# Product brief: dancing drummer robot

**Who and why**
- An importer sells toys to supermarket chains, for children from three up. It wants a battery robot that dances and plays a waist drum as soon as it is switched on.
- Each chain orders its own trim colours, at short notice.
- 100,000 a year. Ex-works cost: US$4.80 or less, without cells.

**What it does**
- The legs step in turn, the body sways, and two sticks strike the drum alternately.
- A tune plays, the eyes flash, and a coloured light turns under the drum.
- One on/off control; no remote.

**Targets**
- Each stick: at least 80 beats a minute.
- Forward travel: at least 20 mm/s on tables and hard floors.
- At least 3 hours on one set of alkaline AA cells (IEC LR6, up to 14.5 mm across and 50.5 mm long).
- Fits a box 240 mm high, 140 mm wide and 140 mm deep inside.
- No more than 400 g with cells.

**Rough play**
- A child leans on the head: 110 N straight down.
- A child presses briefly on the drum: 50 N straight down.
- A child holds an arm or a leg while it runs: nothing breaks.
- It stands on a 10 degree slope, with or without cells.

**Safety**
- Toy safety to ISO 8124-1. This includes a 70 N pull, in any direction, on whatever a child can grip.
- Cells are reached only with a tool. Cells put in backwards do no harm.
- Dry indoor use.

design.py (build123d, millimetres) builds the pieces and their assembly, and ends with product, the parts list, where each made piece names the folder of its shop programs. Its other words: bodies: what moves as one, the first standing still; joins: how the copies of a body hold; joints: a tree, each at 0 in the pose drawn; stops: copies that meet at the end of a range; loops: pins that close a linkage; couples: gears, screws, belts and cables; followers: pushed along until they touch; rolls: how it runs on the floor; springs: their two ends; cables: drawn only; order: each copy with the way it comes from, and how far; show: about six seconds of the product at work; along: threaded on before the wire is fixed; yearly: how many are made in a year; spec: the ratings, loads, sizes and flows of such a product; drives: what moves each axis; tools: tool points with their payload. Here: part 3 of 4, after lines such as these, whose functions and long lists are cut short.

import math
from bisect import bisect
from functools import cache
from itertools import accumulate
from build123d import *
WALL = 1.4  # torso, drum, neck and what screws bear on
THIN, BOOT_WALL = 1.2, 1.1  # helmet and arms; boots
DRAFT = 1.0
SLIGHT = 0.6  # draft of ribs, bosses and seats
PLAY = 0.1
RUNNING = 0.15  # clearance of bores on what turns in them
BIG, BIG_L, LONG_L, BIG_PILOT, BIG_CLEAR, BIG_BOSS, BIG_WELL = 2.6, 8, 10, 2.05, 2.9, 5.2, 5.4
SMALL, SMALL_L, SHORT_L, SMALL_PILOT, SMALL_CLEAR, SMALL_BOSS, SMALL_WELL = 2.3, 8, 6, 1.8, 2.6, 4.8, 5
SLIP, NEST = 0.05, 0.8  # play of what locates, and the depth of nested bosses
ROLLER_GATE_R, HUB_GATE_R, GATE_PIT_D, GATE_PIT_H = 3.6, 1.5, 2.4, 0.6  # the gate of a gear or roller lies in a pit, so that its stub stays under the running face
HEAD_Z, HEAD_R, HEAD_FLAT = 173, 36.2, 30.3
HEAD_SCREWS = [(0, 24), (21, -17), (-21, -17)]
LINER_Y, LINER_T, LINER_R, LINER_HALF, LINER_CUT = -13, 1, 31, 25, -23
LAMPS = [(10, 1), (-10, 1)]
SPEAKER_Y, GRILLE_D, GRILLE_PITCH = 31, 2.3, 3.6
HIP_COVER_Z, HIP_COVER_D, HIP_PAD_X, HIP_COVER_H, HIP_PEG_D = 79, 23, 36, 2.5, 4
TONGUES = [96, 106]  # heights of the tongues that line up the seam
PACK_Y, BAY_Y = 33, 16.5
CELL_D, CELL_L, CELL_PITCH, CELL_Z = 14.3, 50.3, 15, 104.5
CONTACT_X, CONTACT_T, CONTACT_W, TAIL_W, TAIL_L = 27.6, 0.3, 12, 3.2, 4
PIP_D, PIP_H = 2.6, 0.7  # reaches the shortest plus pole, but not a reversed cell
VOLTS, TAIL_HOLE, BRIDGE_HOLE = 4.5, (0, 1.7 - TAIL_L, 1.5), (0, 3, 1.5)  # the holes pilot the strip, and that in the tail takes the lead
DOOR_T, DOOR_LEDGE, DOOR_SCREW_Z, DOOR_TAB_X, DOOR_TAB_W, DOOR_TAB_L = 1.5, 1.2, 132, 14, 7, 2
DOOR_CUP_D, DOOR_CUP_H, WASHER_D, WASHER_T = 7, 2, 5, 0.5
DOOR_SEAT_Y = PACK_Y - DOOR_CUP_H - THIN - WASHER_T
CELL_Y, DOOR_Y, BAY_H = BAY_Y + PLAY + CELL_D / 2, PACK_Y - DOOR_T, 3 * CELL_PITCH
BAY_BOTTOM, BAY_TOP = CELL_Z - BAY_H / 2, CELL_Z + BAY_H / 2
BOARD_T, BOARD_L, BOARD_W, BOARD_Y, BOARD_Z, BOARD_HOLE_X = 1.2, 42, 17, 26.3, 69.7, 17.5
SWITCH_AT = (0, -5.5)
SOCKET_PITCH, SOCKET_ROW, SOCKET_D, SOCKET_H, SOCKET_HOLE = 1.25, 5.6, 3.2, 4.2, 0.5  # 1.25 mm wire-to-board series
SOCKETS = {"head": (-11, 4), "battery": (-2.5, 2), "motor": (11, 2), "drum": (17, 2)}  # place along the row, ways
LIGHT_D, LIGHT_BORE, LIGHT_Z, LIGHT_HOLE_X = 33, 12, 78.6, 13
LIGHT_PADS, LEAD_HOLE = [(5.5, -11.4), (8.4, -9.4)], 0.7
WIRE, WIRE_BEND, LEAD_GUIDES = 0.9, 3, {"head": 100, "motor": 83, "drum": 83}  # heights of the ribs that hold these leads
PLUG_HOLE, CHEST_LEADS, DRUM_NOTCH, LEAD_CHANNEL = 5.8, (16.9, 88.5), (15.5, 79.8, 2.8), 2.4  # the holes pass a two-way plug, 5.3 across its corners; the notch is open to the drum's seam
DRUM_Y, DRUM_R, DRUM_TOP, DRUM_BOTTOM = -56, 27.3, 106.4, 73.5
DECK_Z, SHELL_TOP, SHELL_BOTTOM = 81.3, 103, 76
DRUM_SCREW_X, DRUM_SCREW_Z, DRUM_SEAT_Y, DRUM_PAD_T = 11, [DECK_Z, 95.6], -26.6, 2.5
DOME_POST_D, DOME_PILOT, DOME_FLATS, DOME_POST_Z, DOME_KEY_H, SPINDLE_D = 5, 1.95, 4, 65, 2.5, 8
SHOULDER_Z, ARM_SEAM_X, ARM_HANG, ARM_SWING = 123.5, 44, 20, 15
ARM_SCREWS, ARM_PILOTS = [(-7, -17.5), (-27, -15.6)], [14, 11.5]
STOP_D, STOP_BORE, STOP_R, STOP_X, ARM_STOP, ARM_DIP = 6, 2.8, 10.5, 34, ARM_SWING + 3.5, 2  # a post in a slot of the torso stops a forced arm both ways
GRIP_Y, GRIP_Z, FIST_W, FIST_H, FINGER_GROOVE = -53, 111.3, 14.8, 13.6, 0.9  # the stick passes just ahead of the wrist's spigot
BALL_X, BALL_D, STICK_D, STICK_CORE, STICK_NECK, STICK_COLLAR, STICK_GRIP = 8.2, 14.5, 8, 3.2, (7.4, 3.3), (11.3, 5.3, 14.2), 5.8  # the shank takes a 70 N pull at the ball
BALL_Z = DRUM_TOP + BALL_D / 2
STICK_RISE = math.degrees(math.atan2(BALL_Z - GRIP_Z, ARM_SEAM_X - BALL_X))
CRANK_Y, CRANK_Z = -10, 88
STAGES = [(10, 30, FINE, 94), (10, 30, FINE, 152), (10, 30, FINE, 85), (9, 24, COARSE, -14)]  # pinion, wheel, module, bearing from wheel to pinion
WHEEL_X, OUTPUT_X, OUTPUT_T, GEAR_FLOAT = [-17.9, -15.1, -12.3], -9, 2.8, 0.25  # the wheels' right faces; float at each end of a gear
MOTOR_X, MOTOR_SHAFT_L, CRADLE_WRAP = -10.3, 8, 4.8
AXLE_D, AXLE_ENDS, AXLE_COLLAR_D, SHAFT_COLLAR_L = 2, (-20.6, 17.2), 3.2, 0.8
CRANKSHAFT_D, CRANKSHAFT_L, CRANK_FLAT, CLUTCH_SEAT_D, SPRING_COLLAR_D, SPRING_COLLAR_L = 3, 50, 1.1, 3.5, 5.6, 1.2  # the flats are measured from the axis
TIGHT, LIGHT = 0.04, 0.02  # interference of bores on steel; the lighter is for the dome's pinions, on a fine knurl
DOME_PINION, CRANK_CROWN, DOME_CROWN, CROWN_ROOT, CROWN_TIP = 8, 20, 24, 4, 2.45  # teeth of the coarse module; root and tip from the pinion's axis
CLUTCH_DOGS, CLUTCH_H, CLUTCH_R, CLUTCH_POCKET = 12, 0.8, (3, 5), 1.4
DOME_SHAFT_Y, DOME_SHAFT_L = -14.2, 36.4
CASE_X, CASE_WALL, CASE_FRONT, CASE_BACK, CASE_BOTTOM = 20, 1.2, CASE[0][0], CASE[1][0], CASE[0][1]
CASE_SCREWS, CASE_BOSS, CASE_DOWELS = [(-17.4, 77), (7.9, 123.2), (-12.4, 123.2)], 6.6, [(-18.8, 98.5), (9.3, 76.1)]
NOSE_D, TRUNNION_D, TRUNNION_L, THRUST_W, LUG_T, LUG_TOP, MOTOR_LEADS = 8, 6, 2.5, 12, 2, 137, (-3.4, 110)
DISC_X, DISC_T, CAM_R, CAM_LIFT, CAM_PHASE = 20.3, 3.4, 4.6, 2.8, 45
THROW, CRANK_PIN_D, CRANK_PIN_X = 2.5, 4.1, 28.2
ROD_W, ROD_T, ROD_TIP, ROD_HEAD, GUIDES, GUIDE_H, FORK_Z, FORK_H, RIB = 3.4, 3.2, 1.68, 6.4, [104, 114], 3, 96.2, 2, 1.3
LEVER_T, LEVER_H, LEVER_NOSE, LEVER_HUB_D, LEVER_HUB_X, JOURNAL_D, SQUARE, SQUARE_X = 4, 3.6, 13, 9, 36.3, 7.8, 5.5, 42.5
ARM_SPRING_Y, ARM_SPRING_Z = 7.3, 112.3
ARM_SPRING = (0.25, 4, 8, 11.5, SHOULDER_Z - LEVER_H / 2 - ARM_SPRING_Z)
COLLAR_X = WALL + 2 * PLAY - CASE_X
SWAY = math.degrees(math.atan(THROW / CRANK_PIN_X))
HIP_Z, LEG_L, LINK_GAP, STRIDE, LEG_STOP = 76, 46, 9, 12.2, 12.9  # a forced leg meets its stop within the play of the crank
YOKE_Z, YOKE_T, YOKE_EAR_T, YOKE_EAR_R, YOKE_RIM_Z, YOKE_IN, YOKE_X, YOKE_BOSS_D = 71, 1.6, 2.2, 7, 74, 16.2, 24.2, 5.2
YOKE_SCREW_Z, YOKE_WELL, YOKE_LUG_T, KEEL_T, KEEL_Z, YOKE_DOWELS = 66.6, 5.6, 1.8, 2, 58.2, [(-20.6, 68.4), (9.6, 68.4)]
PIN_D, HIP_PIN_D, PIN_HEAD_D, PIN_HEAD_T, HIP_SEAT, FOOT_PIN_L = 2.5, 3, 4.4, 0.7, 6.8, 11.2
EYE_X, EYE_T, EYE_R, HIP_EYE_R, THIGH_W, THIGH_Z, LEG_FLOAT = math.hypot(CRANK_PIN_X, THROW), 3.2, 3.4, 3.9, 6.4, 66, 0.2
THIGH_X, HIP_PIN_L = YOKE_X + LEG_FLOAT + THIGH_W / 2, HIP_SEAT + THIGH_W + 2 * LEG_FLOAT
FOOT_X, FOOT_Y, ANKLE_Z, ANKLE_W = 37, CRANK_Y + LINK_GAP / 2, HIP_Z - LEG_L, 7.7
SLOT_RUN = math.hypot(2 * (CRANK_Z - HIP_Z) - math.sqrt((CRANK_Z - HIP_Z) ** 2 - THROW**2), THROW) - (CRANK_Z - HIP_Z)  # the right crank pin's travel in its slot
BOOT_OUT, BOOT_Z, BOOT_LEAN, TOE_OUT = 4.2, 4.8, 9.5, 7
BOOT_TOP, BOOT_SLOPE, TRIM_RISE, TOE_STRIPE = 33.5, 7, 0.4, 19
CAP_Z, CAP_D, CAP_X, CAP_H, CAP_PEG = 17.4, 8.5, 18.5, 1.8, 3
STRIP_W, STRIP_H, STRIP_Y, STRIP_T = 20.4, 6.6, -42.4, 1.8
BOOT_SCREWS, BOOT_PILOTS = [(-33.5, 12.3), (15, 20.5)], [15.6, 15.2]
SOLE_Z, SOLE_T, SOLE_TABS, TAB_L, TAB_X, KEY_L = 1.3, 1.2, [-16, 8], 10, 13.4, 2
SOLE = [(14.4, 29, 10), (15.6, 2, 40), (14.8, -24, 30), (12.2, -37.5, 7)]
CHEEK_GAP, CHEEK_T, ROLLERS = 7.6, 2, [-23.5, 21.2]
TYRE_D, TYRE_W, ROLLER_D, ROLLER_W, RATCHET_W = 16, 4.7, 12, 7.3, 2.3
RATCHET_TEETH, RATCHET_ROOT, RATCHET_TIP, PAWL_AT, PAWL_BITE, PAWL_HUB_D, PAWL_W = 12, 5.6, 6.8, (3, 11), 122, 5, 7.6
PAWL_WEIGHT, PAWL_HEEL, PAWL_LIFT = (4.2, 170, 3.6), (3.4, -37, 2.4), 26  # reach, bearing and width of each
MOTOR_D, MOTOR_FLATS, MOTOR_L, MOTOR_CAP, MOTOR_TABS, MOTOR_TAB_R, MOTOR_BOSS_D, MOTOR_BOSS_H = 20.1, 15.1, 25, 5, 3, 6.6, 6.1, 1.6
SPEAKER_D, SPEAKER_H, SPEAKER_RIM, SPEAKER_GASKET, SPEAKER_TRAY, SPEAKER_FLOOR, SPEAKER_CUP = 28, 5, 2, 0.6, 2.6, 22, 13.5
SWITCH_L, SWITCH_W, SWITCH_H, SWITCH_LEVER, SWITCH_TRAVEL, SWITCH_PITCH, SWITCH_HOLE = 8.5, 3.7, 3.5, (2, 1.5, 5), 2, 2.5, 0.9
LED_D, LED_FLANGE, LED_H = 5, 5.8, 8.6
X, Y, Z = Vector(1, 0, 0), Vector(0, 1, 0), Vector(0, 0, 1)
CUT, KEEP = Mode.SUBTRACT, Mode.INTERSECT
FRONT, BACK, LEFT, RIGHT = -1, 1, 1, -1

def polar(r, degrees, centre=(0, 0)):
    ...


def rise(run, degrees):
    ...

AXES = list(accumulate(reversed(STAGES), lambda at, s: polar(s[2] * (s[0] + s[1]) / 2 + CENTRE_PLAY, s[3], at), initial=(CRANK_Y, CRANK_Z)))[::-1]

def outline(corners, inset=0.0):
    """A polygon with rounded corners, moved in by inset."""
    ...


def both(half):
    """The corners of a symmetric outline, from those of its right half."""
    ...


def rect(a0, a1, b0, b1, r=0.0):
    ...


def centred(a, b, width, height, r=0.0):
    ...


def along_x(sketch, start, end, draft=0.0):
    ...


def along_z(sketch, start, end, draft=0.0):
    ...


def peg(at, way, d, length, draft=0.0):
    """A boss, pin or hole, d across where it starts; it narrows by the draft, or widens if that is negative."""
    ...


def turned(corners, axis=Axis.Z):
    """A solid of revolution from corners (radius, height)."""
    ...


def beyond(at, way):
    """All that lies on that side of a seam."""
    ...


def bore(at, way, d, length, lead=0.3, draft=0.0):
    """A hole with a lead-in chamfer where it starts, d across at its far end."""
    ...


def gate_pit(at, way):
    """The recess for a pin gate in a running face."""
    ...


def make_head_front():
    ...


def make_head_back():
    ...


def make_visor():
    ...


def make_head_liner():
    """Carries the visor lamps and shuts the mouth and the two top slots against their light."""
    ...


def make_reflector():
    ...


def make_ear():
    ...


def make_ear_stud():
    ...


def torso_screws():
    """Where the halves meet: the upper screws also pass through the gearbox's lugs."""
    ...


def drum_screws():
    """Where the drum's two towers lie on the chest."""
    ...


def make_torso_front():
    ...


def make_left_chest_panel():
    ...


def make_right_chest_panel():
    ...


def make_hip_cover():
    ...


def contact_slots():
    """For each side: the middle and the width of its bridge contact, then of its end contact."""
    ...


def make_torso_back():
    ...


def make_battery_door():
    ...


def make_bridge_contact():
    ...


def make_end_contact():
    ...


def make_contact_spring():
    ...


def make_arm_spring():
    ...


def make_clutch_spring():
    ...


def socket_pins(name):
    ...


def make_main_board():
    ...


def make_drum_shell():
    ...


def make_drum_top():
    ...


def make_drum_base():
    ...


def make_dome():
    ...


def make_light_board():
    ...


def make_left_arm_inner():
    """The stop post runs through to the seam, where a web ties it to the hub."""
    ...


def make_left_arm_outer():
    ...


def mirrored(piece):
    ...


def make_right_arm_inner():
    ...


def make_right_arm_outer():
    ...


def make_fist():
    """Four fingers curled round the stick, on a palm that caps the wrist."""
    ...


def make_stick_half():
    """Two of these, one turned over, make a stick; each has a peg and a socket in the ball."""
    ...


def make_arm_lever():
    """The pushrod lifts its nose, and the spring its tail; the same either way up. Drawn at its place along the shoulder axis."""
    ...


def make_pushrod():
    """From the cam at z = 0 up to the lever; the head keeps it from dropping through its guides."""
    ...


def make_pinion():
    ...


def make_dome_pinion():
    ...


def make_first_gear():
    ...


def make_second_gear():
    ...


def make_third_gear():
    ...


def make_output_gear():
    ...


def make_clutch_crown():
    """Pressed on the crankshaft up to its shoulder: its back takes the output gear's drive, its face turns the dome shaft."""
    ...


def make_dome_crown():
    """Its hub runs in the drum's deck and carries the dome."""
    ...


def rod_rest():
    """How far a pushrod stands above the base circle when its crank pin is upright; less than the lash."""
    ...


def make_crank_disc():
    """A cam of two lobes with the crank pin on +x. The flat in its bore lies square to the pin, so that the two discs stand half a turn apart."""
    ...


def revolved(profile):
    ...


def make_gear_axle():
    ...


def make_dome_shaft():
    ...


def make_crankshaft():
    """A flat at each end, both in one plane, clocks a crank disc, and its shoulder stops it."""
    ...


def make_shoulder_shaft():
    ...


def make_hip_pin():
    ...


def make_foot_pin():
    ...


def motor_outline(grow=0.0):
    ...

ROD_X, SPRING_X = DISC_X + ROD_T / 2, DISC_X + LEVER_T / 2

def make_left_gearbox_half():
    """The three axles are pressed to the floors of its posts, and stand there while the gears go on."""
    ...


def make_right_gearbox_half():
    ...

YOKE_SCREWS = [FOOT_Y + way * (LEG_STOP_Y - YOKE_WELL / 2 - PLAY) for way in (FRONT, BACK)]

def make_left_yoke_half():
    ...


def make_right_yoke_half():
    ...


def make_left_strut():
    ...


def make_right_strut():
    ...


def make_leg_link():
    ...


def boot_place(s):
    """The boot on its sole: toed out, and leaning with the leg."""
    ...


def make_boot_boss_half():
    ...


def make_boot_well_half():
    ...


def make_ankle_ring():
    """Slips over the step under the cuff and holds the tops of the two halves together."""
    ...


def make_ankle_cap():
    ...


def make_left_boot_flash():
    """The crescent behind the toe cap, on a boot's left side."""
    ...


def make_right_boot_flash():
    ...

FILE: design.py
def foot_pins():
    """In (y, z) on the sole: ankle, link, the two rollers and the pawl."""
    return [(-LINK_GAP / 2, ANKLE_Z), (LINK_GAP / 2, ANKLE_Z), *((y, TYRE_D / 2) for y in ROLLERS), (ROLLERS[0] + PAWL_AT[0], TYRE_D / 2 + PAWL_AT[1])]


def cheek_x(z):
    return CHEEK_GAP / 2 + CHEEK_T - rise(z - BOOT_Z, SLIGHT)


def sole_holes():
    """Each pin comes from the inner side, and is tight in both cheeks; its head stops on a spot face, clear of the leaning plate."""
    head, r = PIN_HEAD_D / 2 + PLAY, (PIN_D - TIGHT) / 2
    profile = lambda x: [(0, -20), (head, -20), (head, PLAY - x), (r + 0.2, PLAY - x), (r, PLAY + 0.3 - x), (r, x + 0.2), (0, x + 0.2)]
    return [turned(profile(cheek_x(z)), Axis((0, y, z), X)) for y, z in foot_pins()]


@cache
def make_left_sole():
    """A plate with the toe strip, and two cheeks that carry the legs, the rollers and the pawl."""
    on_plate = boot_place(LEFT) * Pos(0, 0, SOLE_Z)
    ankle, link, front, rear, pawl = foot_pins()
    side = [(front[0] - 4, 0), (front[0] - 4, front[1] + 2, 3), (pawl[0] - 2.6, pawl[1] + 3, 3), (ankle[0] - 3.6, pawl[1] + 4, 2), (ankle[0] - 3, ANKLE_Z + 3, 3), (link[0] + 3, ANKLE_Z + 3, 3),
            (link[0] + 4, 15, 4), (rear[0] + 3.4, rear[1] + 3, 3), (rear[0] + 3.6, 0)]
    shift, half = rise(STRIP_H / 2, BOOT_LEAN), STRIP_W / 2
    strip = [(0, STRIP_Y + 0.3), (0.4, STRIP_Y), (half, STRIP_Y + 1.4, 0.4), (half, STRIP_Y + 1.4 + STRIP_T), (0, STRIP_Y + STRIP_T + 0.3)]
    with BuildPart() as sole:
        extrude(on_plate * outline(both(SOLE)), SOLE_T, dir=Z)
        extrude(on_plate * Pos(-shift, 0) * outline(both([(half, -36), (half, STRIP_Y + 2.4), (0, STRIP_Y + 1)])), SOLE_T, dir=Z)
        loft([Pos(0, 0, z) * on_plate * Pos(-shift, 0) * outline(both(strip), rise(z, DRAFT)) for z in (0, STRIP_H)], ruled=True)
        extrude([on_plate * Pos(0, 0, -1) * centred(s * (TAB_X + 2.5), y, 6, KEY_L + 0.4) for s in (LEFT, RIGHT) for y in SOLE_TABS], SOLE_T + 2, dir=Z, mode=CUT)
        cheeks = along_z(centred(0, 0, 2 * cheek_x(0), 80), 0, 40, SLIGHT) & along_x(outline(side), -10, 10)
        add(cheeks - on_plate * beyond((0, 0, 0), -Z))
        add([peg((-cheek_x(y[1]) + 0.1, *y), X, 6, 2 * cheek_x(y[1]) - 0.2) for y in (front, rear)])
        channel = along_z(centred(0, 0, CHEEK_GAP + 2 * rise(40 - BOOT_Z, SLIGHT), 70), 40, 0, SLIGHT)
        add(channel & (on_plate * beyond((0, 0, SOLE_T), Z) + [along_z(centred(0, y, 12, TYRE_D + 1.2), -1, 15) for y in ROLLERS]), mode=CUT)
        add(sole_holes(), mode=CUT)
    return sole.part


def make_right_sole():
    return mirrored(make_left_sole())


def make_roller():
    """A rim for the tyre beside a ratchet wheel."""
    step = 360 / RATCHET_TEETH
    teeth = [polar(r, PAWL_BITE + step * k + lag) for k in range(RATCHET_TEETH) for r, lag in ((RATCHET_ROOT, 0), (RATCHET_TIP, 0), (RATCHET_TIP, 3))]
    with BuildPart() as roller:
        add(along_z(outline(teeth), ROLLER_W / 2 - RATCHET_W, ROLLER_W / 2))
        add(turned([(0, ROLLER_W / 2 - RATCHET_W), (ROLLER_D / 2, ROLLER_W / 2 - RATCHET_W), (ROLLER_D / 2, 0.4 - ROLLER_W / 2), (ROLLER_D / 2 - 0.4, -ROLLER_W / 2), (0, -ROLLER_W / 2)]))
        add([roller_pocket(), bore((0, 0, ROLLER_W / 2), -Z, PIN_D + RUNNING, ROLLER_W), gate_pit((ROLLER_GATE_R, 0, ROLLER_W / 2), -Z)], mode=CUT)
    return roller.part


def roller_pocket():
    return turned([(2.6, -ROLLER_W), (4.6, -ROLLER_W), (4.4, ROLLER_W / 2 - 1.8), (2.8, ROLLER_W / 2 - 1.8)])


def make_tyre():
    inside, top = ROLLER_D / 2 - 0.15, ROLLER_W / 2 - RATCHET_W
    return revolved([(inside, top), (TYRE_D / 2, top, 0.8), (TYRE_D / 2, top - TYRE_W, 0.8), (inside, top - TYRE_W)])


def make_pawl():
    """Falls into the front roller's ratchet by its weight, and stops it from rolling back. Its heel meets the tyre before it can flip over."""
    centre = (-PAWL_AT[0], -PAWL_AT[1])
    tip, back = polar(RATCHET_ROOT + 0.1, PAWL_BITE - 2, centre), polar(RATCHET_TIP + 0.5, PAWL_BITE - 1, centre)
    with BuildPart() as pawl:
        add(along_z(outline([tip, back, (-2.6, 0.6), (0, 0)]), ROLLER_W / 2 - RATCHET_W + 0.55, PAWL_W / 2))
        add(peg((0, 0, PAWL_W / 2), -Z, PAWL_HUB_D, PAWL_W, SLIGHT))
        for reach, bearing, width in (PAWL_WEIGHT, PAWL_HEEL):
            add(along_z(Rot(0, 0, bearing) * rect(-0.5, reach + width / 2, -width / 2, width / 2, width / 2 - 0.02), PAWL_W / 2, -PAWL_W / 2, SLIGHT))
        add(bore((0, 0, PAWL_W / 2), -Z, PIN_D + RUNNING, PAWL_W), mode=CUT)
    return pawl.part


# ---------------------------------------------------------------- bought parts


def make_motor():
    with BuildPart() as motor:
        extrude(motor_outline(), MOTOR_CAP - MOTOR_L)
        fillet(motor.faces().sort_by(Axis.Z)[-1].edges(), 0.6)
        add(along_z(motor_outline(-0.5), MOTOR_CAP - MOTOR_L, -MOTOR_L))
        add([peg((0, 0, 0), Z, MOTOR_BOSS_D, MOTOR_BOSS_H), peg((0, 0, -MOTOR_L), -Z, MOTOR_BOSS_D, MOTOR_TABS / 2)])
        add([along_z(centred(s * MOTOR_TAB_R, 0, 0.4, 2), -MOTOR_L, -MOTOR_L - MOTOR_TABS) for s in (1, -1)])
        add(peg((0, 0, MOTOR_BOSS_H), -Z, AXLE_D + 0.04, 12.1), mode=CUT)
    return motor.part


def make_motor_shaft():
    return revolved([(0, MOTOR_BOSS_H - 12), (AXLE_D / 2, MOTOR_BOSS_H - 12), (AXLE_D / 2, MOTOR_SHAFT_L - 0.2), (AXLE_D / 2 - 0.2, MOTOR_SHAFT_L), (0, MOTOR_SHAFT_L)])


def make_motor_capacitor():
    """A ceramic disc with its leads spread to the motor's tabs."""
    reach = MOTOR_TAB_R - 0.2
    with BuildPart() as capacitor:
        add(peg((0, 3.4, -0.8), Z, 4, 1.6))
        add([peg((s, 2.4, 0), Vector(s * (reach - 1.1), -2.2, 0), 0.5, math.hypot(reach - 1.1, 2.2)) for s in (1, -1)])
    return capacitor.part


def make_speaker():
    r, cone, g = SPEAKER_D / 2, SPEAKER_D / 2 - SPEAKER_RIM, -SPEAKER_GASKET
    with BuildPart() as speaker:
        add(turned([(0, -1), (4.8, 0.4 - SPEAKER_TRAY), (cone, g), (cone, 0), (r, 0), (r, g - 0.5), (cone - 0.3, g - 0.5), (SPEAKER_FLOOR / 2 + 0.4, -SPEAKER_TRAY - 0.5),
                    (SPEAKER_CUP / 2, -SPEAKER_TRAY - 0.5), (SPEAKER_CUP / 2, -SPEAKER_H, 0.5), (0, -SPEAKER_H)]))
        add(along_z(centred(0, -9, 5, 3.4), -SPEAKER_TRAY - 0.5, -SPEAKER_TRAY - 1.1))  # solder pads
    return speaker.part


def make_switch_body():
    with BuildPart() as switch:
        add(along_z(centred(0, 0, SWITCH_L, SWITCH_W), 0, SWITCH_H))
        add(along_z(centred(0, 0, SWITCH_LEVER[0] + SWITCH_TRAVEL + 0.04, SWITCH_LEVER[1] + 0.2), SWITCH_H - 1, SWITCH_H), mode=CUT)
        add([along_z(centred(k * SWITCH_PITCH, 0, 0.6, 0.4), 0, -3.2) for k in (-1, 0, 1)])
    return switch.part


def make_switch_lever():
    with BuildPart() as lever:
        add(along_z(centred(-SWITCH_TRAVEL / 2, 0, *SWITCH_LEVER[:2]), SWITCH_H - 0.95, SWITCH_H + SWITCH_LEVER[2]))
    return lever.part


def socket(ways):
    length = SOCKET_PITCH * (ways - 1) + 3
    with BuildPart() as housing:
        add(along_z(centred(0, 0, length, SOCKET_D), 0, SOCKET_H))
        add([along_z(centred(0, 0, length - 1, SOCKET_D - 1), 1, SOCKET_H), along_z(centred(0, 1.3, 1, 1), 1, SOCKET_H)], mode=CUT)
        add([peg((SOCKET_PITCH * (k - (ways - 1) / 2), 0, 0), -Z, 0.35, 2.3) for k in range(ways)])
    return housing.part


def plug(ways):
    length = SOCKET_PITCH * (ways - 1) + 3
    with BuildPart() as housing:
        add([along_z(centred(0, 0, length - 1 + TIGHT, SOCKET_D - 1 + TIGHT), 1, SOCKET_H), along_z(centred(0, 1.2, 0.9, 0.8), 1, SOCKET_H), along_z(centred(0, 0, length, SOCKET_D), SOCKET_H, SOCKET_H + 1)])
    return housing.part


def make_led():
    with BuildPart() as led:
        add(turned([(0, 0), (LED_FLANGE / 2, 0), (LED_FLANGE / 2, 1), (LED_D / 2, 1), (LED_D / 2, LED_H, 2.45), (0, LED_H)]))
        add([along_z(centred(s * 1.27, 0, 0.5, 0.5), 0, -4) for s in (1, -1)])
    return led.part


def make_cell():
    r = CELL_D / 2
    return revolved([(0, 0), (r - 0.4, 0), (r, 0.5), (r, CELL_L - 1.7), (r - 0.4, CELL_L - 1.2), (2.55, CELL_L - 1.2), (2.55, CELL_L), (0, CELL_L)])


def make_two_way_socket():
    return socket(2)


def make_four_way_socket():
    return socket(4)


def make_two_way_plug():
    return plug(2)


def make_four_way_plug():
    return plug(4)


def tapping_screw(d, length):
    """A pan head with a cross recess, bearing on z = 0."""
    with BuildPart() as screw:
        add(turned([(0, -length), (0.1 * d, -length), (d / 2, 0.8 * d - length), (d / 2, 0), (0.95 * d, 0), (0.95 * d, 0.83 * d, 0.45 * d), (0, 0.83 * d)]))
        add([along_z(centred(0, 0, *size), 0.4 * d, d) for size in ((d, 0.2 * d), (0.2 * d, d))], mode=CUT)
    return screw.part


def make_retaining_washer():
    """Drawn as the door's screw has opened it; it grips the thread, and keeps the screw in the door."""
    return revolved([(SMALL / 2, 0), (WASHER_D / 2, 0), (WASHER_D / 2, WASHER_T), (SMALL / 2, WASHER_T)])


def make_long_screw():
    return tapping_screw(BIG, LONG_L)


def make_big_screw():
    return tapping_screw(BIG, BIG_L)


def make_small_screw():
    return tapping_screw(SMALL, SMALL_L)


def make_short_screw():
    return tapping_screw(SMALL, SHORT_L)


# ---------------------------------------------------------------- where the pieces stand

SIDES = (LEFT, RIGHT)
LEAN = Rot(0, SWAY, 0)
BODY = Pos(0, 0, CRANK_Z) * LEAN * Pos(0, 0, -CRANK_Z)
HEAD, DRUM = BODY * Pos(0, 0, HEAD_Z), BODY * Pos(0, DRUM_Y, 0)
FEET = {s: Pos(s * FOOT_X, FOOT_Y, 0) for s in SIDES}
BOOTS = {s: FEET[s] * boot_place(s) for s in SIDES}
CELLS = [(CELL_Z + k * CELL_PITCH, LEFT if k else RIGHT) for k in (-1, 0, 1)]  # height, and the side of the plus pole
LAMP_Y = LINER_Y + LINER_T + 1


def facing(at, way, across=None):
    return Plane(at, x_dir=across, z_dir=way).location


def gear_turns():
    """How far each gear of the train is turned to mesh with the next, from the motor's pinion on."""
    turn = lambda wheel, stage: stage[3] + 180 + 180 / stage[0] - (wheel - stage[3]) * stage[1] / stage[0]
    return list(accumulate(reversed(STAGES), turn, initial=0))[::-1]


def on_axis(k, x):
    return BODY * facing((x, *AXES[k]), X, Y) * Rot(0, 0, gear_turns()[k])


def in_hand(s, x, z):
    return BODY * Pos(s * x, GRIP_Y, z) * Rot(0, 90 + s * (STICK_RISE - 90), 0)


def contact_place(s, z):
    return BODY * facing((s * CONTACT_X, BAY_Y, z), X * s, Z * -s)


def spot(*at):
    """A point of the upright body, as it leans."""
    return list((BODY * Pos(*at)).position)


def way(direction):
    return list((LEAN * Pos(direction)).position)


if __name__ == "__main__":
    ear, ear_stud, led, hip_cover, cell = make_ear(), make_ear_stud(), make_led(), make_hip_cover(), make_cell()
    long_screw, big_screw, small_screw, short_screw = make_long_screw(), make_big_screw(), make_small_screw(), make_short_screw()
    bridge_contact, end_contact, contact_spring = make_bridge_contact(), make_end_contact(), make_contact_spring()
    two_way_socket, two_way_plug, dome_pinion, gear_axle = make_two_way_socket(), make_two_way_plug(), make_dome_pinion(), make_gear_axle()
    crank_disc, pushrod, arm_lever, arm_spring, fist, stick_half = make_crank_disc(), make_pushrod(), make_arm_lever(), make_arm_spring(), make_fist(), make_stick_half()
    hip_pin, foot_pin, leg_link, roller, tyre, pawl = make_hip_pin(), make_foot_pin(), make_leg_link(), make_roller(), make_tyre(), make_pawl()
    boss_half, well_half, ankle_ring, ankle_cap = make_boot_boss_half(), make_boot_well_half(), make_ankle_ring(), make_ankle_cap()
    left_flash, right_flash = make_left_boot_flash(), make_right_boot_flash()

    board = BODY * facing((0, BOARD_Y, BOARD_Z), -Y, X)
    switch = BODY * facing((SWITCH_AT[0], BOARD_Y, BOARD_Z + SWITCH_AT[1]), Y, X)

    sockets = [board * Pos(x, SOCKET_ROW, BOARD_T) for x, ways in SOCKETS.values()]
    motor = BODY * facing((MOTOR_X, *AXES[0]), -X, Y)
    dome_shaft = BODY * facing((0, DOME_SHAFT_Y, CRANK_Z), -Y, -X)
    light = DRUM * facing((0, 0, LIGHT_Z), -Z, X)
    shoulder = {s: BODY * Pos(s * ARM_SEAM_X, 0, SHOULDER_Z) for s in SIDES}
    wheels = [FEET[s] * facing((0, y, TYRE_D / 2), X, Y) for s in SIDES for y in ROLLERS]

    assembly = Compound(children=[
        Pos() * make_left_yoke_half(),  # Left yoke half-1
        Pos() * make_right_yoke_half(),  # Right yoke half-1
        *[facing((YOKE_LUG_T, y, YOKE_SCREW_Z), X) * small_screw for y in YOKE_SCREWS],  # Yoke screw
        *[facing((s * (YOKE_X - HIP_SEAT + HIP_PIN_L), y, HIP_Z), X * s) * hip_pin for s in SIDES for y in (CRANK_Y, CRANK_Y + LINK_GAP)],  # Hip pin
        BODY * make_left_gearbox_half(),  # Left gearbox half-1
        BODY * make_right_gearbox_half(),  # Right gearbox half-1
        *[BODY * facing((WALL, y, z), X) * small_screw for y, z in CASE_SCREWS],  # Gearbox screw
        motor * make_motor(),  # Motor-1
        motor * make_motor_shaft(),  # Motor shaft-1
        motor * Pos(0, 0, 0.6 - MOTOR_L - MOTOR_TABS) * make_motor_capacitor(),  # Motor capacitor-1
        on_axis(0, MOTOR_X - MOTOR_SHAFT_L) * make_pinion(),  # Pinion-1
        *[place * dome_pinion for place in (dome_shaft, dome_shaft * Pos(0, 0, DOME_SHAFT_L) * Rot(180, 0, 0))],  # Dome pinion
        on_axis(1, WHEEL_X[0]) * make_first_gear(),  # First gear-1
        on_axis(2, WHEEL_X[1]) * make_second_gear(),  # Second gear-1
        on_axis(3, WHEEL_X[2]) * make_third_gear(),  # Third gear-1
        *[on_axis(k, 0) * gear_axle for k in (1, 2, 3)],  # Gear axle
        on_axis(4, 0) * make_crankshaft(),  # Crankshaft-1
        on_axis(4, 0) * make_clutch_crown(),  # Clutch crown-1
        on_axis(4, OUTPUT_X) * make_output_gear(),  # Output gear-1
        on_axis(4, COLLAR_X + SPRING_COLLAR_L) * make_clutch_spring(),  # Clutch spring-1
        *[BODY * facing((s * DISC_X, CRANK_Y, CRANK_Z), X * s, Z * s) * crank_disc for s in SIDES],  # Crank disc
        dome_shaft * make_dome_shaft(),  # Dome shaft-1
        *[BODY * Pos(s * ROD_X, CRANK_Y, CRANK_Z + CAM_R + rod_rest()) * pushrod for s in SIDES],  # Pushrod
        *[BODY * Pos(s * SPRING_X, ARM_SPRING_Y, ARM_SPRING_Z) * arm_spring for s in SIDES],  # Arm spring
        BODY * facing((0, 0, SHOULDER_Z), X) * make_shoulder_shaft(),  # Shoulder shaft-1
        *[BODY * Pos(0, 0, SHOULDER_Z) * Rot(0, 90 - 90 * s, 0) * arm_lever for s in SIDES],  # Arm lever
        shoulder[LEFT] * make_left_arm_inner(),  # Left arm inner-1
        shoulder[LEFT] * make_left_arm_outer(),  # Left arm outer-1
        shoulder[RIGHT] * make_right_arm_inner(),  # Right arm inner-1
        shoulder[RIGHT] * make_right_arm_outer(),  # Right arm outer-1
        *[shoulder[s] * facing((0, 0, 0), X * s) * small_screw for s in SIDES],  # Lever screw
        *[shoulder[s] * facing((-s * (WALL + NEST), y, z), X * -s) * small_screw for s in SIDES for y, z in ARM_SCREWS],  # Arm screw
        *[in_hand(s, ARM_SEAM_X, GRIP_Z) * fist for s in SIDES],  # Fist
        *[in_hand(s, BALL_X, BALL_Z) * Rot(turn, 0, 0) * stick_half for s in SIDES for turn in (0, 180)],  # Stick half
        BODY * make_torso_front(),  # Torso front-1
        BODY * make_torso_back(),  # Torso back-1
        *[BODY * facing((x, y + WALL, z), Y) * long_screw for x, y, z in torso_screws()],  # Torso screw
        BODY * make_left_chest_panel(),  # Left chest panel-1
        BODY * make_right_chest_panel(),  # Right chest panel-1
        *[BODY * facing((s * HIP_PAD_X, 0, HIP_COVER_Z), X * s) * hip_cover for s in SIDES],  # Hip cover
        BODY * make_battery_door(),  # Battery door-1
        BODY * facing((0, PACK_Y - DOOR_CUP_H, DOOR_SCREW_Z), Y) * small_screw,  # Door screw-1
        BODY * facing((0, DOOR_SEAT_Y, DOOR_SCREW_Z), Y) * make_retaining_washer(),  # Retaining washer-1
        *[contact_place(s, contact_slots()[s][0][0]) * bridge_contact for s in SIDES],  # Bridge contact
        *[contact_place(s, contact_slots()[s][1][0]) * end_contact for s in SIDES],  # End contact
        *[BODY * facing((-s * CONTACT_X, CELL_Y, z), X * s) * contact_spring for z, s in CELLS],  # Contact spring
        *[BODY * facing((s * (CONTACT_X - PIP_H - CELL_L), CELL_Y, z), X * s) * cell for z, s in CELLS],  # Cell
        board * make_main_board(),  # Main board-1
        *[board * Pos(s * BOARD_HOLE_X, 0, BOARD_T) * short_screw for s in SIDES],  # Board screw
        switch * make_switch_body(),  # Switch body-1
        switch * make_switch_lever(),  # Switch lever-1
        sockets[0] * make_four_way_socket(),  # Four-way socket-1
        sockets[0] * make_four_way_plug(),  # Four-way plug-1
        *[place * two_way_socket for place in sockets[1:]],  # Two-way socket
        *[place * two_way_plug for place in sockets[1:]],  # Two-way plug
        DRUM * make_drum_shell(),  # Drum shell-1
        DRUM * make_drum_top(),  # Drum top-1
        DRUM * make_drum_base(),  # Drum base-1
        *[BODY * facing((x, y + DRUM_PAD_T, z), Y) * big_screw for x, y, z in drum_screws()],  # Drum screw
        light * make_light_board(),  # Light board-1
        *[light * Pos(s * LIGHT_HOLE_X, 0, BOARD_T) * short_screw for s in SIDES],  # Light screw
        DRUM * Rot(0, 0, 90) * make_dome(),  # Dome-1
        DRUM * Pos(0, 0, CRANK_Z) * Rot(0, 0, 90) * make_dome_crown(),  # Dome crown-1
        DRUM * Pos(0, 0, DOME_POST_Z + WALL) * small_screw,  # Dome screw-1
        HEAD * make_head_front(),  # Head front-1
        HEAD * make_head_back(),  # Head back-1
        *[HEAD * facing((x, LINER_Y + LINER_T + WALL, z), Y) * big_screw for x, z in HEAD_SCREWS],  # Head screw
        HEAD * make_visor(),  # Visor-1
        HEAD * make_head_liner(),  # Head liner-1
        HEAD * facing((0, LINER_Y, LAMPS[0][1]), -Y, X) * make_reflector(),  # Reflector-1
        *[HEAD * facing((x, LAMP_Y, z), -Y, X) * led for x, z in LAMPS],  # Visor LED
        HEAD * facing((0, SPEAKER_Y, 0), Y, -X) * make_speaker(),  # Speaker-1
        *[HEAD * Rot(0, 0, 90 - 90 * s) * ear for s in SIDES],  # Ear
        *[HEAD * Rot(0, 0, 90 - 90 * s) * ear_stud for s in SIDES],  # Ear stud
        Pos(0, CRANK_Y, 0) * make_left_strut(),  # Left strut-1
        Pos(0, CRANK_Y, 0) * Rot(0, 0, 180) * make_right_strut(),  # Right strut-1
        *[Pos(0, CRANK_Y + LINK_GAP, 0) * Rot(0, 0, 90 - 90 * s) * leg_link for s in SIDES],  # Leg link
        FEET[LEFT] * make_left_sole(),  # Left sole-1
        FEET[RIGHT] * make_right_sole(),  # Right sole-1
        *[FEET[s] * facing((s * (PLAY - cheek_x(z)), y, z), X * -s) * foot_pin for s in SIDES for y, z in foot_pins()],  # Foot pin
        *[place * roller for place in wheels],  # Roller
        *[place * tyre for place in wheels],  # Tyre
        *[FEET[s] * facing((0, *foot_pins()[-1]), X, Y) * pawl for s in SIDES],  # Pawl
        *[BOOTS[s] * boss_half for s in SIDES],  # Boot boss half
        *[BOOTS[s] * well_half for s in SIDES],  # Boot well half
        *[BOOTS[s] * facing((-WALL, y, z), -X) * small_screw for s in SIDES for y, z in BOOT_SCREWS],  # Boot screw
        *[BOOTS[s] * Pos(0, 0, BOOT_TOP) * Rot(-BOOT_SLOPE, 0, 0) * ankle_ring for s in SIDES],  # Ankle ring
        *[BOOTS[s] * facing((side * CAP_X, 0, CAP_Z), X * side) * ankle_cap for s in SIDES for side in SIDES],  # Ankle cap
        *[BOOTS[s] * left_flash for s in SIDES],  # Left boot flash
        *[BOOTS[s] * right_flash for s in SIDES],  # Right boot flash
    ])


# ---------------------------------------------------------------- the product

WHITE, RED, BLACK, NATURAL = "white plastic", "#c8101e plastic", "black plastic", "#f0ede2 plastic"
MADE = {
    ("ABS", WHITE): ["Head front", "Head back", "Torso front", "Torso back", "Hip cover", "Battery door", "Drum shell", "Drum top", "Drum base", "Left arm inner", "Left arm outer", "Right arm inner",
                     "Right arm outer", "Fist", "Stick half", "Left yoke half", "Right yoke half", "Boot boss half", "Boot well half"],
    ("PA6", WHITE): ["Left strut", "Right strut", "Leg link", "Pushrod"],
    ("ABS", RED): ["Ear", "Left chest panel", "Right chest panel"],
    ("ABS", BLACK): ["Head liner", "Ear stud", "Left gearbox half", "Right gearbox half", "Left sole", "Right sole", "Ankle ring", "Ankle cap", "Left boot flash", "Right boot flash"],
    ("PC", "#1c14c8 plastic"): ["Visor"],
    ("PC", "clear"): ["Dome"],
    ("acetal (POM)", NATURAL): ["Pinion", "Dome pinion", "First gear", "Second gear", "Third gear", "Output gear", "Clutch crown", "Crank disc", "Dome crown", "Arm lever", "Roller", "Pawl"],
    ("TPE", "black rubber"): ["Tyre"],
    ("cold-heading steel C10C", "nickel"): ["Gear axle", "Dome shaft", "Shoulder shaft", "Hip pin", "Foot pin"],
    ("bolt steel 23MnB4", "nickel"): ["Crankshaft"],
    ("brass C260", "nickel"): ["Bridge contact", "End contact"],
    ("spring steel", "nickel"): ["Contact spring", "Arm spring", "Clutch spring"],
    ("card", "white paper"): ["Reflector"],
    ("FR4", "green board"): ["Main board", "Light board"],
}
SCREWS = {(BIG, LONG_L): ["Torso screw"], (BIG, BIG_L): ["Head screw", "Drum screw"], (SMALL, SHORT_L): ["Board screw", "Light screw"],
          (SMALL, SMALL_L): ["Yoke screw", "Gearbox screw", "Lever screw", "Arm screw", "Dome screw", "Boot screw", "Door screw"]}
MOTOR, SWITCH = "small brushed DC motor 130, 6 V, 9100 rpm, plain shaft 2 x 8", "slide switch SPDT, 8.5 x 3.7, 2 mm travel, lever 5, 0.5 A"
BOUGHT = {
    "Motor": {"bought": MOTOR, "material": "steel", "finish": "zinc steel", "grams": 16.6},
    "Motor shaft": {"bought": MOTOR, "material": "steel", "finish": "steel", "grams": 0.3},
    "Motor capacitor": {"bought": "ceramic disc capacitor 100 nF 50 V", "material": "ceramic", "finish": "#c8782d plastic", "grams": 0.1},
    "Speaker": {"bought": "small loudspeaker 28 x 5 with solder pads, 32 ohm, 0.25 W", "material": "steel", "finish": "zinc steel", "grams": 5.5},
    "Switch body": {"bought": SWITCH, "material": "steel", "finish": "zinc steel", "grams": 0.3},
    "Switch lever": {"bought": SWITCH, "material": "acetal (POM)", "finish": BLACK, "grams": 0.05},
    "Visor LED": {"bought": "LED 5", "finish": "clear"},
    "Cell": {"bought": "CELL AA", "finish": "#d8a020 paint", "grams": 23},  # alkaline
    "Retaining washer": {"bought": "nylon retaining washer for a 2.3 screw, 5 x 0.5", "material": "PA6", "finish": NATURAL, "grams": 0.01},
    **{f"{count}-way {part}": {"bought": f"wire-to-board {part} 1.25 mm, {ways} ways, 1 A", "material": "PA6", "finish": NATURAL, "grams": 0.03 * ways}
       for count, ways in (("Two", 2), ("Four", 4)) for part in ("socket", "plug")},
    **{name: {"bought": f"TAPPING {d}x{length}"} for (d, length), names in SCREWS.items() for name in names},
}
HANDS = [(1, LEFT, "left"), (2, RIGHT, "right")]  # copy, side, name
BX, BZ = Vector(way(X)), Vector(way(Z))


def copies(name, *numbers):
    return [f"{name}-{k}" for k in numbers or (1,)]


def pair(name, k):
    """The two copies on side k."""
    return copies(name, 2 * k - 1, 2 * k)


def foot_pin_copies(k):
    return copies("Foot pin", *range(5 * k - 4, 5 * k + 1))


def hinge(name, on, moves, at, axis, **more):
    return {"name": name, "type": "hinge", "on": on, "moves": moves, "at": list(at), "axis": list(axis), **more}


def put(names, source=None, travel=20, **more):
    return {"put": [names] if isinstance(names, str) else names, **({"from": list(source), "travel": travel} if source else {}), **more}


def group(name, *steps):
    return {"group": name, "steps": list(steps)}


def boot_way(s, direction):
    return (BOOTS[s] * Pos(direction)).position - BOOTS[s].position


def stick_way(s):
    return (in_hand(s, 0, 0) * Pos(X)).position - in_hand(s, 0, 0).position


def leg_steps(k, s, side):
    """Rollers, pawl and legs are pinned into the sole; the boot closes round it."""
    out, up, pins = boot_way(s, X), boot_way(s, Z), foot_pin_copies(k)
    return [
        *(group(f"wheel {n}", put(f"Roller-{n}"), put(f"Tyre-{n}", -X)) for n in (2 * k - 1, 2 * k)),
        group(f"{side} boss half", put(f"Boot boss half-{k}"), put([f"Left boot flash-{k}", f"Ankle cap-{2 * k - 1}"], out)),
        group(f"{side} well half", put(f"Boot well half-{k}"), put([f"Right boot flash-{k}", f"Ankle cap-{2 * k}"], -out)),
        group(f"{side} leg", put(f"{side.title()} sole-1"), put([f"@wheel {2 * k - 1}"], Z, 40), put([f"@wheel {2 * k}"], Z, 40), put(f"Pawl-{k}", Z, 30),
              put([f"{side.title()} strut-1", f"Leg link-{k}"], Z), put(pins, X * -s, 25), put(f"@{side} boss half", out, 30), put(f"@{side} well half", -out, 30),
              put(pair("Boot screw", k), -out, 30), put(f"Ankle ring-{k}", path=[list(up * 13), [-2 * s, 0, 50]])),
        put(f"@{side} leg", X * s, 40), put(pair("Hip pin", k), X * s),
    ]


def arm_steps(k, s, side):
    return [
        group(f"{side} arm", put(f"{side.title()} arm inner-1"), put(f"Arm lever-{k}", BX * -s), put(f"Lever screw-{k}", BX * s), put(f"{side.title()} arm outer-1", BX * s), put(pair("Arm screw", k), BX * -s)),
        put(f"@{side} arm", BX * s, 40),
    ]


def hand_steps(k, s, side):
    return [
        group(f"{side} stick", put(f"Stick half-{2 * k - 1}"), put(f"Stick half-{2 * k}", Y)),
        group(f"{side} hand", put(f"Fist-{k}"), put(f"@{side} stick", -stick_way(s))),
        put(f"@{side} hand", -Y, 45), put(f"Hip cover-{k}", BX * s),
    ]


def lead(colour, *corners):
    """A hook-up wire on the body, bent round each corner of its way."""
    points = [Vector(p) for p in corners]
    runs = [(b - a).normalized() for a, b in zip(points, points[1:])]
    through = [(points[0], runs[0])]
    for p, a, b in zip(points[1:], runs, runs[1:]):
        back = WIRE_BEND * math.tan(math.radians(a.get_angle(b)) / 2)
        through += [(p - a * back, a), (p + b * back, b)]
    return {"d": WIRE, "finish": f"{colour} plastic", "through": [["body", spot(*p), way(d)] for p, d in [*through, (points[-1], runs[-1])]]}


def from_plug(name, pin, y):
    """Out of a plug's back, as far forward as y."""
    x, z = socket_pins(name)[pin]
    return (x, BOARD_Y - BOARD_T - SOCKET_H - 1, BOARD_Z + z), (x, y, BOARD_Z + z)


def wiring():
    """Leads rise between the gearbox and the battery bay, each loom glued between its two ribs; those of the motor and the drum have a service loop there."""
    gap, neck_z, tail_x, tail_y = (CASE_BACK + BAY_Y - THIN) / 2, HEAD_Z - HEAD_FLAT, CONTACT_X - WIRE / 2, BAY_Y + TAIL_HOLE[1] - 0.2
    lamp_y, lamp_z, tab_x = LAMP_Y + 4, HEAD_Z + LAMPS[0][1], MOTOR_X + MOTOR_L + MOTOR_TABS - 0.6
    leads = []
    for pin, colour in enumerate(("blue", "white", "yellow", "green")):
        plug_end, bend = from_plug("head", pin, gap)
        x = bend[0] + 7
        rise_to_head = [plug_end, bend, (bend[0], gap, CELL_Z), (x, gap, BAY_TOP - 8), (x, gap, BAY_TOP + 3.5), (x, 3, neck_z - 8), (x, 3, neck_z + 8)]
        if pin < 2:
            lamp_x = LAMPS[1][0] + 2.54 * (pin - 0.5)
            leads.append(lead(colour, *rise_to_head, (lamp_x, 3, lamp_z - 10), (lamp_x, 3, lamp_z), (lamp_x, lamp_y, lamp_z)))
            drop = lamp_z + (pin * 2 - 1) * 7
            leads.append(lead(colour, (lamp_x, lamp_y - 1, lamp_z), (lamp_x, lamp_y - 1, drop), (lamp_x + 2 * LAMPS[0][0], lamp_y - 1, drop), (lamp_x + 2 * LAMPS[0][0], lamp_y - 1, lamp_z)))
        else:
            pad = (3 * (pin - 2.5), SPEAKER_Y - SPEAKER_TRAY - 1.1, HEAD_Z - 9)
            leads.append(lead(colour, *rise_to_head, (pad[0], 14, pad[2]), pad))
    for pin, (s, colour) in enumerate(((RIGHT, "black"), (LEFT, "red"))):
        (plug_end, bend), z = from_plug("battery", pin, gap + 2.6), contact_slots()[s][1][0]
        leads.append(lead(colour, plug_end, bend, (s * 12, bend[1], BAY_BOTTOM - 3.4), (s * (tail_x - 6), tail_y, BAY_BOTTOM - 3.4), (s * (tail_x - 6), tail_y, z), (s * tail_x, tail_y, z)))
    near, far = CASE_BACK + 0.7, BAY_Y - THIN - 0.8
    for pin, colour in enumerate(("black", "red")):
        (plug_end, bend), (hole_y, hole_z), d = from_plug("motor", pin, gap), MOTOR_LEADS, (0.5 - pin) * SOCKET_PITCH
        tab_y, top, x = AXES[0][0] + (1 - 2 * pin) * MOTOR_TAB_R, BAY_TOP - 3 + d, CASE_X - 1.5 + d
        loop = [plug_end, bend, (bend[0], gap, CRANK_Z), (bend[0], far, CRANK_Z + 6), (bend[0], far, top), (x, near, top), (x, near, hole_z - 6 + d), (CASE_X + 5.5, near, hole_z - 6 + d)]
        outside = [*loop, (CASE_X + 5.5, hole_y, hole_z + d)]
        leads.append(lead(colour, *outside, *([(tab_x + 0.4, hole_y, hole_z + d), (tab_x + 0.4, tab_y + 0.5, hole_z + d)] if pin else [(tab_x + 1.5, hole_y, hole_z + d), (tab_x, tab_y - 0.5, hole_z + d)])))
    for pin, colour in enumerate(("black", "orange")):
        (plug_end, bend), d, pad = from_plug("drum", pin, gap), (0.5 - pin) * 1.1, LIGHT_PADS[1 - pin]
        z, top, x, (hole_x, hole_z), (notch_x, notch_z, _) = TONGUES[0] + 0.8 + LEAD_CHANNEL / 2 + d, BAY_TOP - 13 - d, 2.5 + d, CHEST_LEADS, DRUM_NOTCH
        loop = [plug_end, bend, (bend[0], gap, CRANK_Z), (bend[0], far, CRANK_Z + 6), (bend[0], far, CELL_Z), (bend[0], near, top), (x, near, top), (x, near, z)]
        wall = [(27, near, z), (30.7, 2, z), (30.5, -9, z), (28, -17, z), (hole_x + 4, -22.6, z), (hole_x + d, -22.6, hole_z + d)]
        drum = [(hole_x + d, -29.5, hole_z + d), (notch_x + d, -29.5, notch_z - 0.7), (notch_x + d, DRUM_Y + DRUM_R - 10, notch_z - 0.7), (pad[0], DRUM_Y - pad[1], LIGHT_Z + WIRE / 2)]
        leads.append(lead(colour, *loop, *wall, *drum))
    return leads


product = {
    "name": "Dancing drummer toy robot",
    "yearly": 100000,
    "pieces": {**{name: {"folder": name.lower().replace(" ", "_"), "material": material, "finish": finish} for (material, finish), names in MADE.items() for name in names}, **BOUGHT},
    "bodies": {
        "yoke": ["Left yoke half-1", "Right yoke half-1", *copies("Yoke screw", 1, 2), *copies("Hip pin", 1, 2, 3, 4)],
        "body": [f"{name}-{k + 1}" for count, names in {
            1: ["Left gearbox half", "Right gearbox half", "Motor", "Motor capacitor", "Shoulder shaft", "Torso front", "Torso back", "Left chest panel", "Right chest panel", "Battery door", "Door screw", "Retaining washer", "Main board", "Switch body",
                "Four-way socket", "Four-way plug", "Drum shell", "Drum top", "Drum base", "Light board", "Head front", "Head back", "Visor", "Head liner", "Reflector", "Speaker"],
            2: ["Arm spring", "Hip cover", "Bridge contact", "End contact", "Board screw", "Light screw", "Visor LED", "Ear", "Ear stud"],
            3: ["Gearbox screw", "Gear axle", "Contact spring", "Cell", "Two-way socket", "Two-way plug", "Head screw"],
            4: ["Torso screw", "Drum screw"]}.items() for name in names for k in range(count)],
        "rotor": ["Motor shaft-1", "Pinion-1"],
        **{f"{name} gear": [f"{name.title()} gear-1"] for name in ("first", "second", "third")},
        "crank": ["Crankshaft-1", "Clutch crown-1", "Output gear-1", "Clutch spring-1", *copies("Crank disc", 1, 2)],
        "dome shaft": ["Dome shaft-1", *copies("Dome pinion", 1, 2)],
        "dome": ["Dome-1", "Dome crown-1", "Dome screw-1"],
        "switch": ["Switch lever-1"],
        **{body: members for k, s, side in HANDS for body, members in {
            f"{side} pushrod": [f"Pushrod-{k}"],
            f"{side} arm": [f"Arm lever-{k}", f"{side.title()} arm inner-1", f"{side.title()} arm outer-1", f"Lever screw-{k}", *pair("Arm screw", k), f"Fist-{k}", *pair("Stick half", k)],
            f"{side} strut": [f"{side.title()} strut-1"],
            f"{side} link": [f"Leg link-{k}"],
            f"{side} foot": [f"{side.title()} sole-1", *foot_pin_copies(k), *pair("Boot screw", k), *pair("Ankle cap", k),
                             *(f"{name}-{k}" for name in ("Boot boss half", "Boot well half", "Ankle ring", "Left boot flash", "Right boot flash"))],
            f"{side} front roller": [f"Roller-{2 * k - 1}", f"Tyre-{2 * k - 1}"],
            f"{side} rear roller": [f"Roller-{2 * k}", f"Tyre-{2 * k}"],
            f"{side} pawl": [f"Pawl-{k}"]}.items()},
    },
    "joins": [
        # Bores are pressed on knurls, flats or the motor's plain shaft, and tyres are stretched on; the plugs are held by their friction locks
        *([a, b, "press"] for a, b in [
            ("Pinion-1", "Motor shaft-1"), *((name, "Dome shaft-1") for name in copies("Dome pinion", 1, 2)), *((name, "Left gearbox half-1") for name in copies("Gear axle", 1, 2, 3)),
            *((name, "Crankshaft-1") for name in ("Clutch crown-1", *copies("Crank disc", 1, 2))), *((f"Tyre-{n}", f"Roller-{n}") for n in (1, 2, 3, 4)),
            ("Shoulder shaft-1", "Left gearbox half-1"), ("Four-way plug-1", "Four-way socket-1"), *((f"Two-way plug-{n}", f"Two-way socket-{n}") for n in (1, 2, 3))]),
        *([name, f"{side.title()} {seat}-1", "press"] for k, s, side in HANDS for names, seat in ((pair("Hip pin", k), "yoke half"), (foot_pin_copies(k), "sole")) for name in names),
        # Solvent cement joins the mouldings; adhesive holds the reflector, LEDs, speaker and contacts
        *([a, b, "glue"] for a, b in [
            ("Visor-1", "Head front-1"), ("Reflector-1", "Head liner-1"), ("Visor LED-1", "Head liner-1"), ("Visor LED-2", "Head liner-1"), ("Speaker-1", "Head back-1"),
            ("Left chest panel-1", "Torso front-1"), ("Right chest panel-1", "Torso front-1"), ("Drum top-1", "Drum shell-1"), ("Drum base-1", "Drum shell-1")]),
        *([a, b, "glue"] for k, s, side in HANDS for a, b in [
            (f"Ear-{k}", "Head front-1"), (f"Ear stud-{k}", f"Ear-{k}"), (f"Hip cover-{k}", "Torso front-1"), (f"Fist-{k}", f"{side.title()} arm outer-1"), pair("Stick half", k), (f"Stick half-{2 * k}", f"Fist-{k}"), (f"Ankle ring-{k}", f"Boot boss half-{k}"),
            (f"Bridge contact-{k}", "Torso back-1"), (f"End contact-{k}", "Torso back-1"), (f"Left boot flash-{k}", f"Boot boss half-{k}"), (f"Ankle cap-{2 * k - 1}", f"Boot boss half-{k}"), (f"Right boot flash-{k}", f"Boot well half-{k}"), (f"Ankle cap-{2 * k}", f"Boot well half-{k}")]),
        *([name, "Main board-1", "solder"] for name in ("Switch body-1", "Four-way socket-1", *copies("Two-way socket", 1, 2, 3))),
        ["Motor capacitor-1", "Motor-1", "solder"],
        *([f"Contact spring-{n}", plate, "solder"] for n, plate in enumerate(("End contact-2", "Bridge contact-1", "Bridge contact-2"), 1)),
    ],
    "joints": [
        # The crank sets the ends of the sway, hips, links, ankles and pushrods; lugs on the yoke catch a forced leg at LEG_STOP. The cams swing the shoulders by ARM_SWING
        hinge("sway", "yoke", "body", (0, 0, CRANK_Z), Y, range=[-2 * SWAY - 0.1, 0]),
        hinge("crank", "body", "crank", spot(0, CRANK_Y, CRANK_Z), BX),
        *(hinge(name, "body", name, spot(0, *at), BX) for name, at in zip(("rotor", "first gear", "second gear", "third gear"), AXES)),
        hinge("dome shaft", "body", "dome shaft", spot(0, DOME_SHAFT_Y, CRANK_Z), Y),
        hinge("dome", "body", "dome", spot(0, DRUM_Y, DECK_Z), BZ),
        {"name": "switch", "type": "slide", "on": "body", "moves": "switch", "at": spot(SWITCH_AT[0], BOARD_Y + SWITCH_H, BOARD_Z + SWITCH_AT[1]), "axis": list(BX), "range": [0, SWITCH_TRAVEL]},
        *(joint for k, s, side in HANDS for joint in [
            {"name": f"{side} pushrod", "type": "slide", "on": "body", "moves": f"{side} pushrod", "at": spot(s * ROD_X, CRANK_Y, GUIDES[0]), "axis": list(BZ), "range": [-rod_rest(), CAM_LIFT - rod_rest()]},
            hinge(f"{side} shoulder", "body", f"{side} arm", spot(s * LEVER_HUB_X, 0, SHOULDER_Z), -BX, range=[0, ARM_STOP]),
            hinge(f"{side} hip", "yoke", f"{side} strut", (s * EYE_X, CRANK_Y, HIP_Z), X, range=[-STRIDE, STRIDE]),
            hinge(f"{side} link", "yoke", f"{side} link", (s * EYE_X, CRANK_Y + LINK_GAP, HIP_Z), X, range=[-STRIDE, STRIDE]),
            hinge(f"{side} ankle", f"{side} strut", f"{side} foot", (s * FOOT_X, CRANK_Y, ANKLE_Z), X, range=[-STRIDE, STRIDE]),
            *(hinge(f"{side} {end} roller", f"{side} foot", f"{side} {end} roller", (s * FOOT_X, FOOT_Y + y, TYRE_D / 2), X) for end, y in zip(("front", "rear"), ROLLERS)),
            hinge(f"{side} pawl", f"{side} foot", f"{side} pawl", (s * FOOT_X, FOOT_Y + foot_pins()[-1][0], foot_pins()[-1][1]), X, range=[-PAWL_LIFT, 0])]),
    ],
    "stops": [stop for k, s, side in HANDS for stop in [
        {"joint": f"{side} shoulder", "at": 0, "between": [f"Stick half-{2 * k}", "Drum top-1"]},
        {"joint": f"{side} shoulder", "at": ARM_STOP, "between": [f"{side.title()} arm inner-1", "Torso front-1"]},
        {"joint": f"{side} pawl", "at": -PAWL_LIFT, "between": [f"Pawl-{k}", f"Tyre-{2 * k - 1}"]}]],
    "loops": [
        {"between": ["left strut", "crank"], "type": "slot", "at": [EYE_X, CRANK_Y, CRANK_Z], "axis": [0, 1, 0], "along": [1, 0, 0]},
        {"between": ["right strut", "crank"], "type": "slot", "at": [-EYE_X, CRANK_Y, CRANK_Z], "axis": [1, 0, 0], "along": [EYE_X - CRANK_PIN_X, 0, SLOT_RUN]},
        *({"between": [f"{side} link", f"{side} foot"], "at": [s * FOOT_X, CRANK_Y + LINK_GAP, ANKLE_Z], "axis": [1, 0, 0]} for k, s, side in HANDS),
    ],
    "couples": [
        *({"follows": follower, "drive": driver, "ratio": -stage[1] / stage[0], "between": list(between)} for stage, follower, driver, between in zip(
            STAGES[::-1], ("third gear", "second gear", "first gear", "rotor"), ("crank", "third gear", "second gear", "first gear"),
            (("Third gear-1", "Output gear-1"), ("Second gear-1", "Third gear-1"), ("First gear-1", "Second gear-1"), ("Pinion-1", "First gear-1")))),
        {"follows": "dome shaft", "drive": "crank", "ratio": -CRANK_CROWN / DOME_PINION, "between": ["Dome pinion-1", "Clutch crown-1"]},
        {"follows": "dome", "drive": "dome shaft", "ratio": DOME_PINION / DOME_CROWN, "between": ["Dome crown-1", "Dome pinion-2"]},
    ],
    "followers": [follower for k, s, side in HANDS for follower in [
        {"joint": f"{side} pushrod", "between": [f"Pushrod-{k}", f"Crank disc-{k}"], "toward": -1},
        {"joint": f"{side} shoulder", "between": [f"Arm lever-{k}", f"Pushrod-{k}"], "toward": -1},
        {"joint": f"{side} pawl", "between": [f"Pawl-{k}", f"Roller-{2 * k - 1}"], "toward": 1}]],
    "springs": [
        *({"copy": f"Arm spring-{k}", "from": ["body", spot(s * SPRING_X, ARM_SPRING_Y, ARM_SPRING_Z)], "to": [f"{side} arm", spot(s * SPRING_X, ARM_SPRING_Y, ARM_SPRING_Z + ARM_SPRING[4])]} for k, s, side in HANDS),
        *({"copy": f"Contact spring-{n}", "from": ["body", spot(-s * CONTACT_X, CELL_Y, z)], "to": ["body", spot(s * (CONTACT_X - PIP_H - CELL_L), CELL_Y, z)]} for n, (z, s) in enumerate(CELLS, 1)),
        {"copy": "Clutch spring-1", "from": ["crank", spot(COLLAR_X + SPRING_COLLAR_L, CRANK_Y, CRANK_Z)], "to": ["crank", spot(OUTPUT_X + CLUTCH_POCKET, CRANK_Y, CRANK_Z)]},
    ],
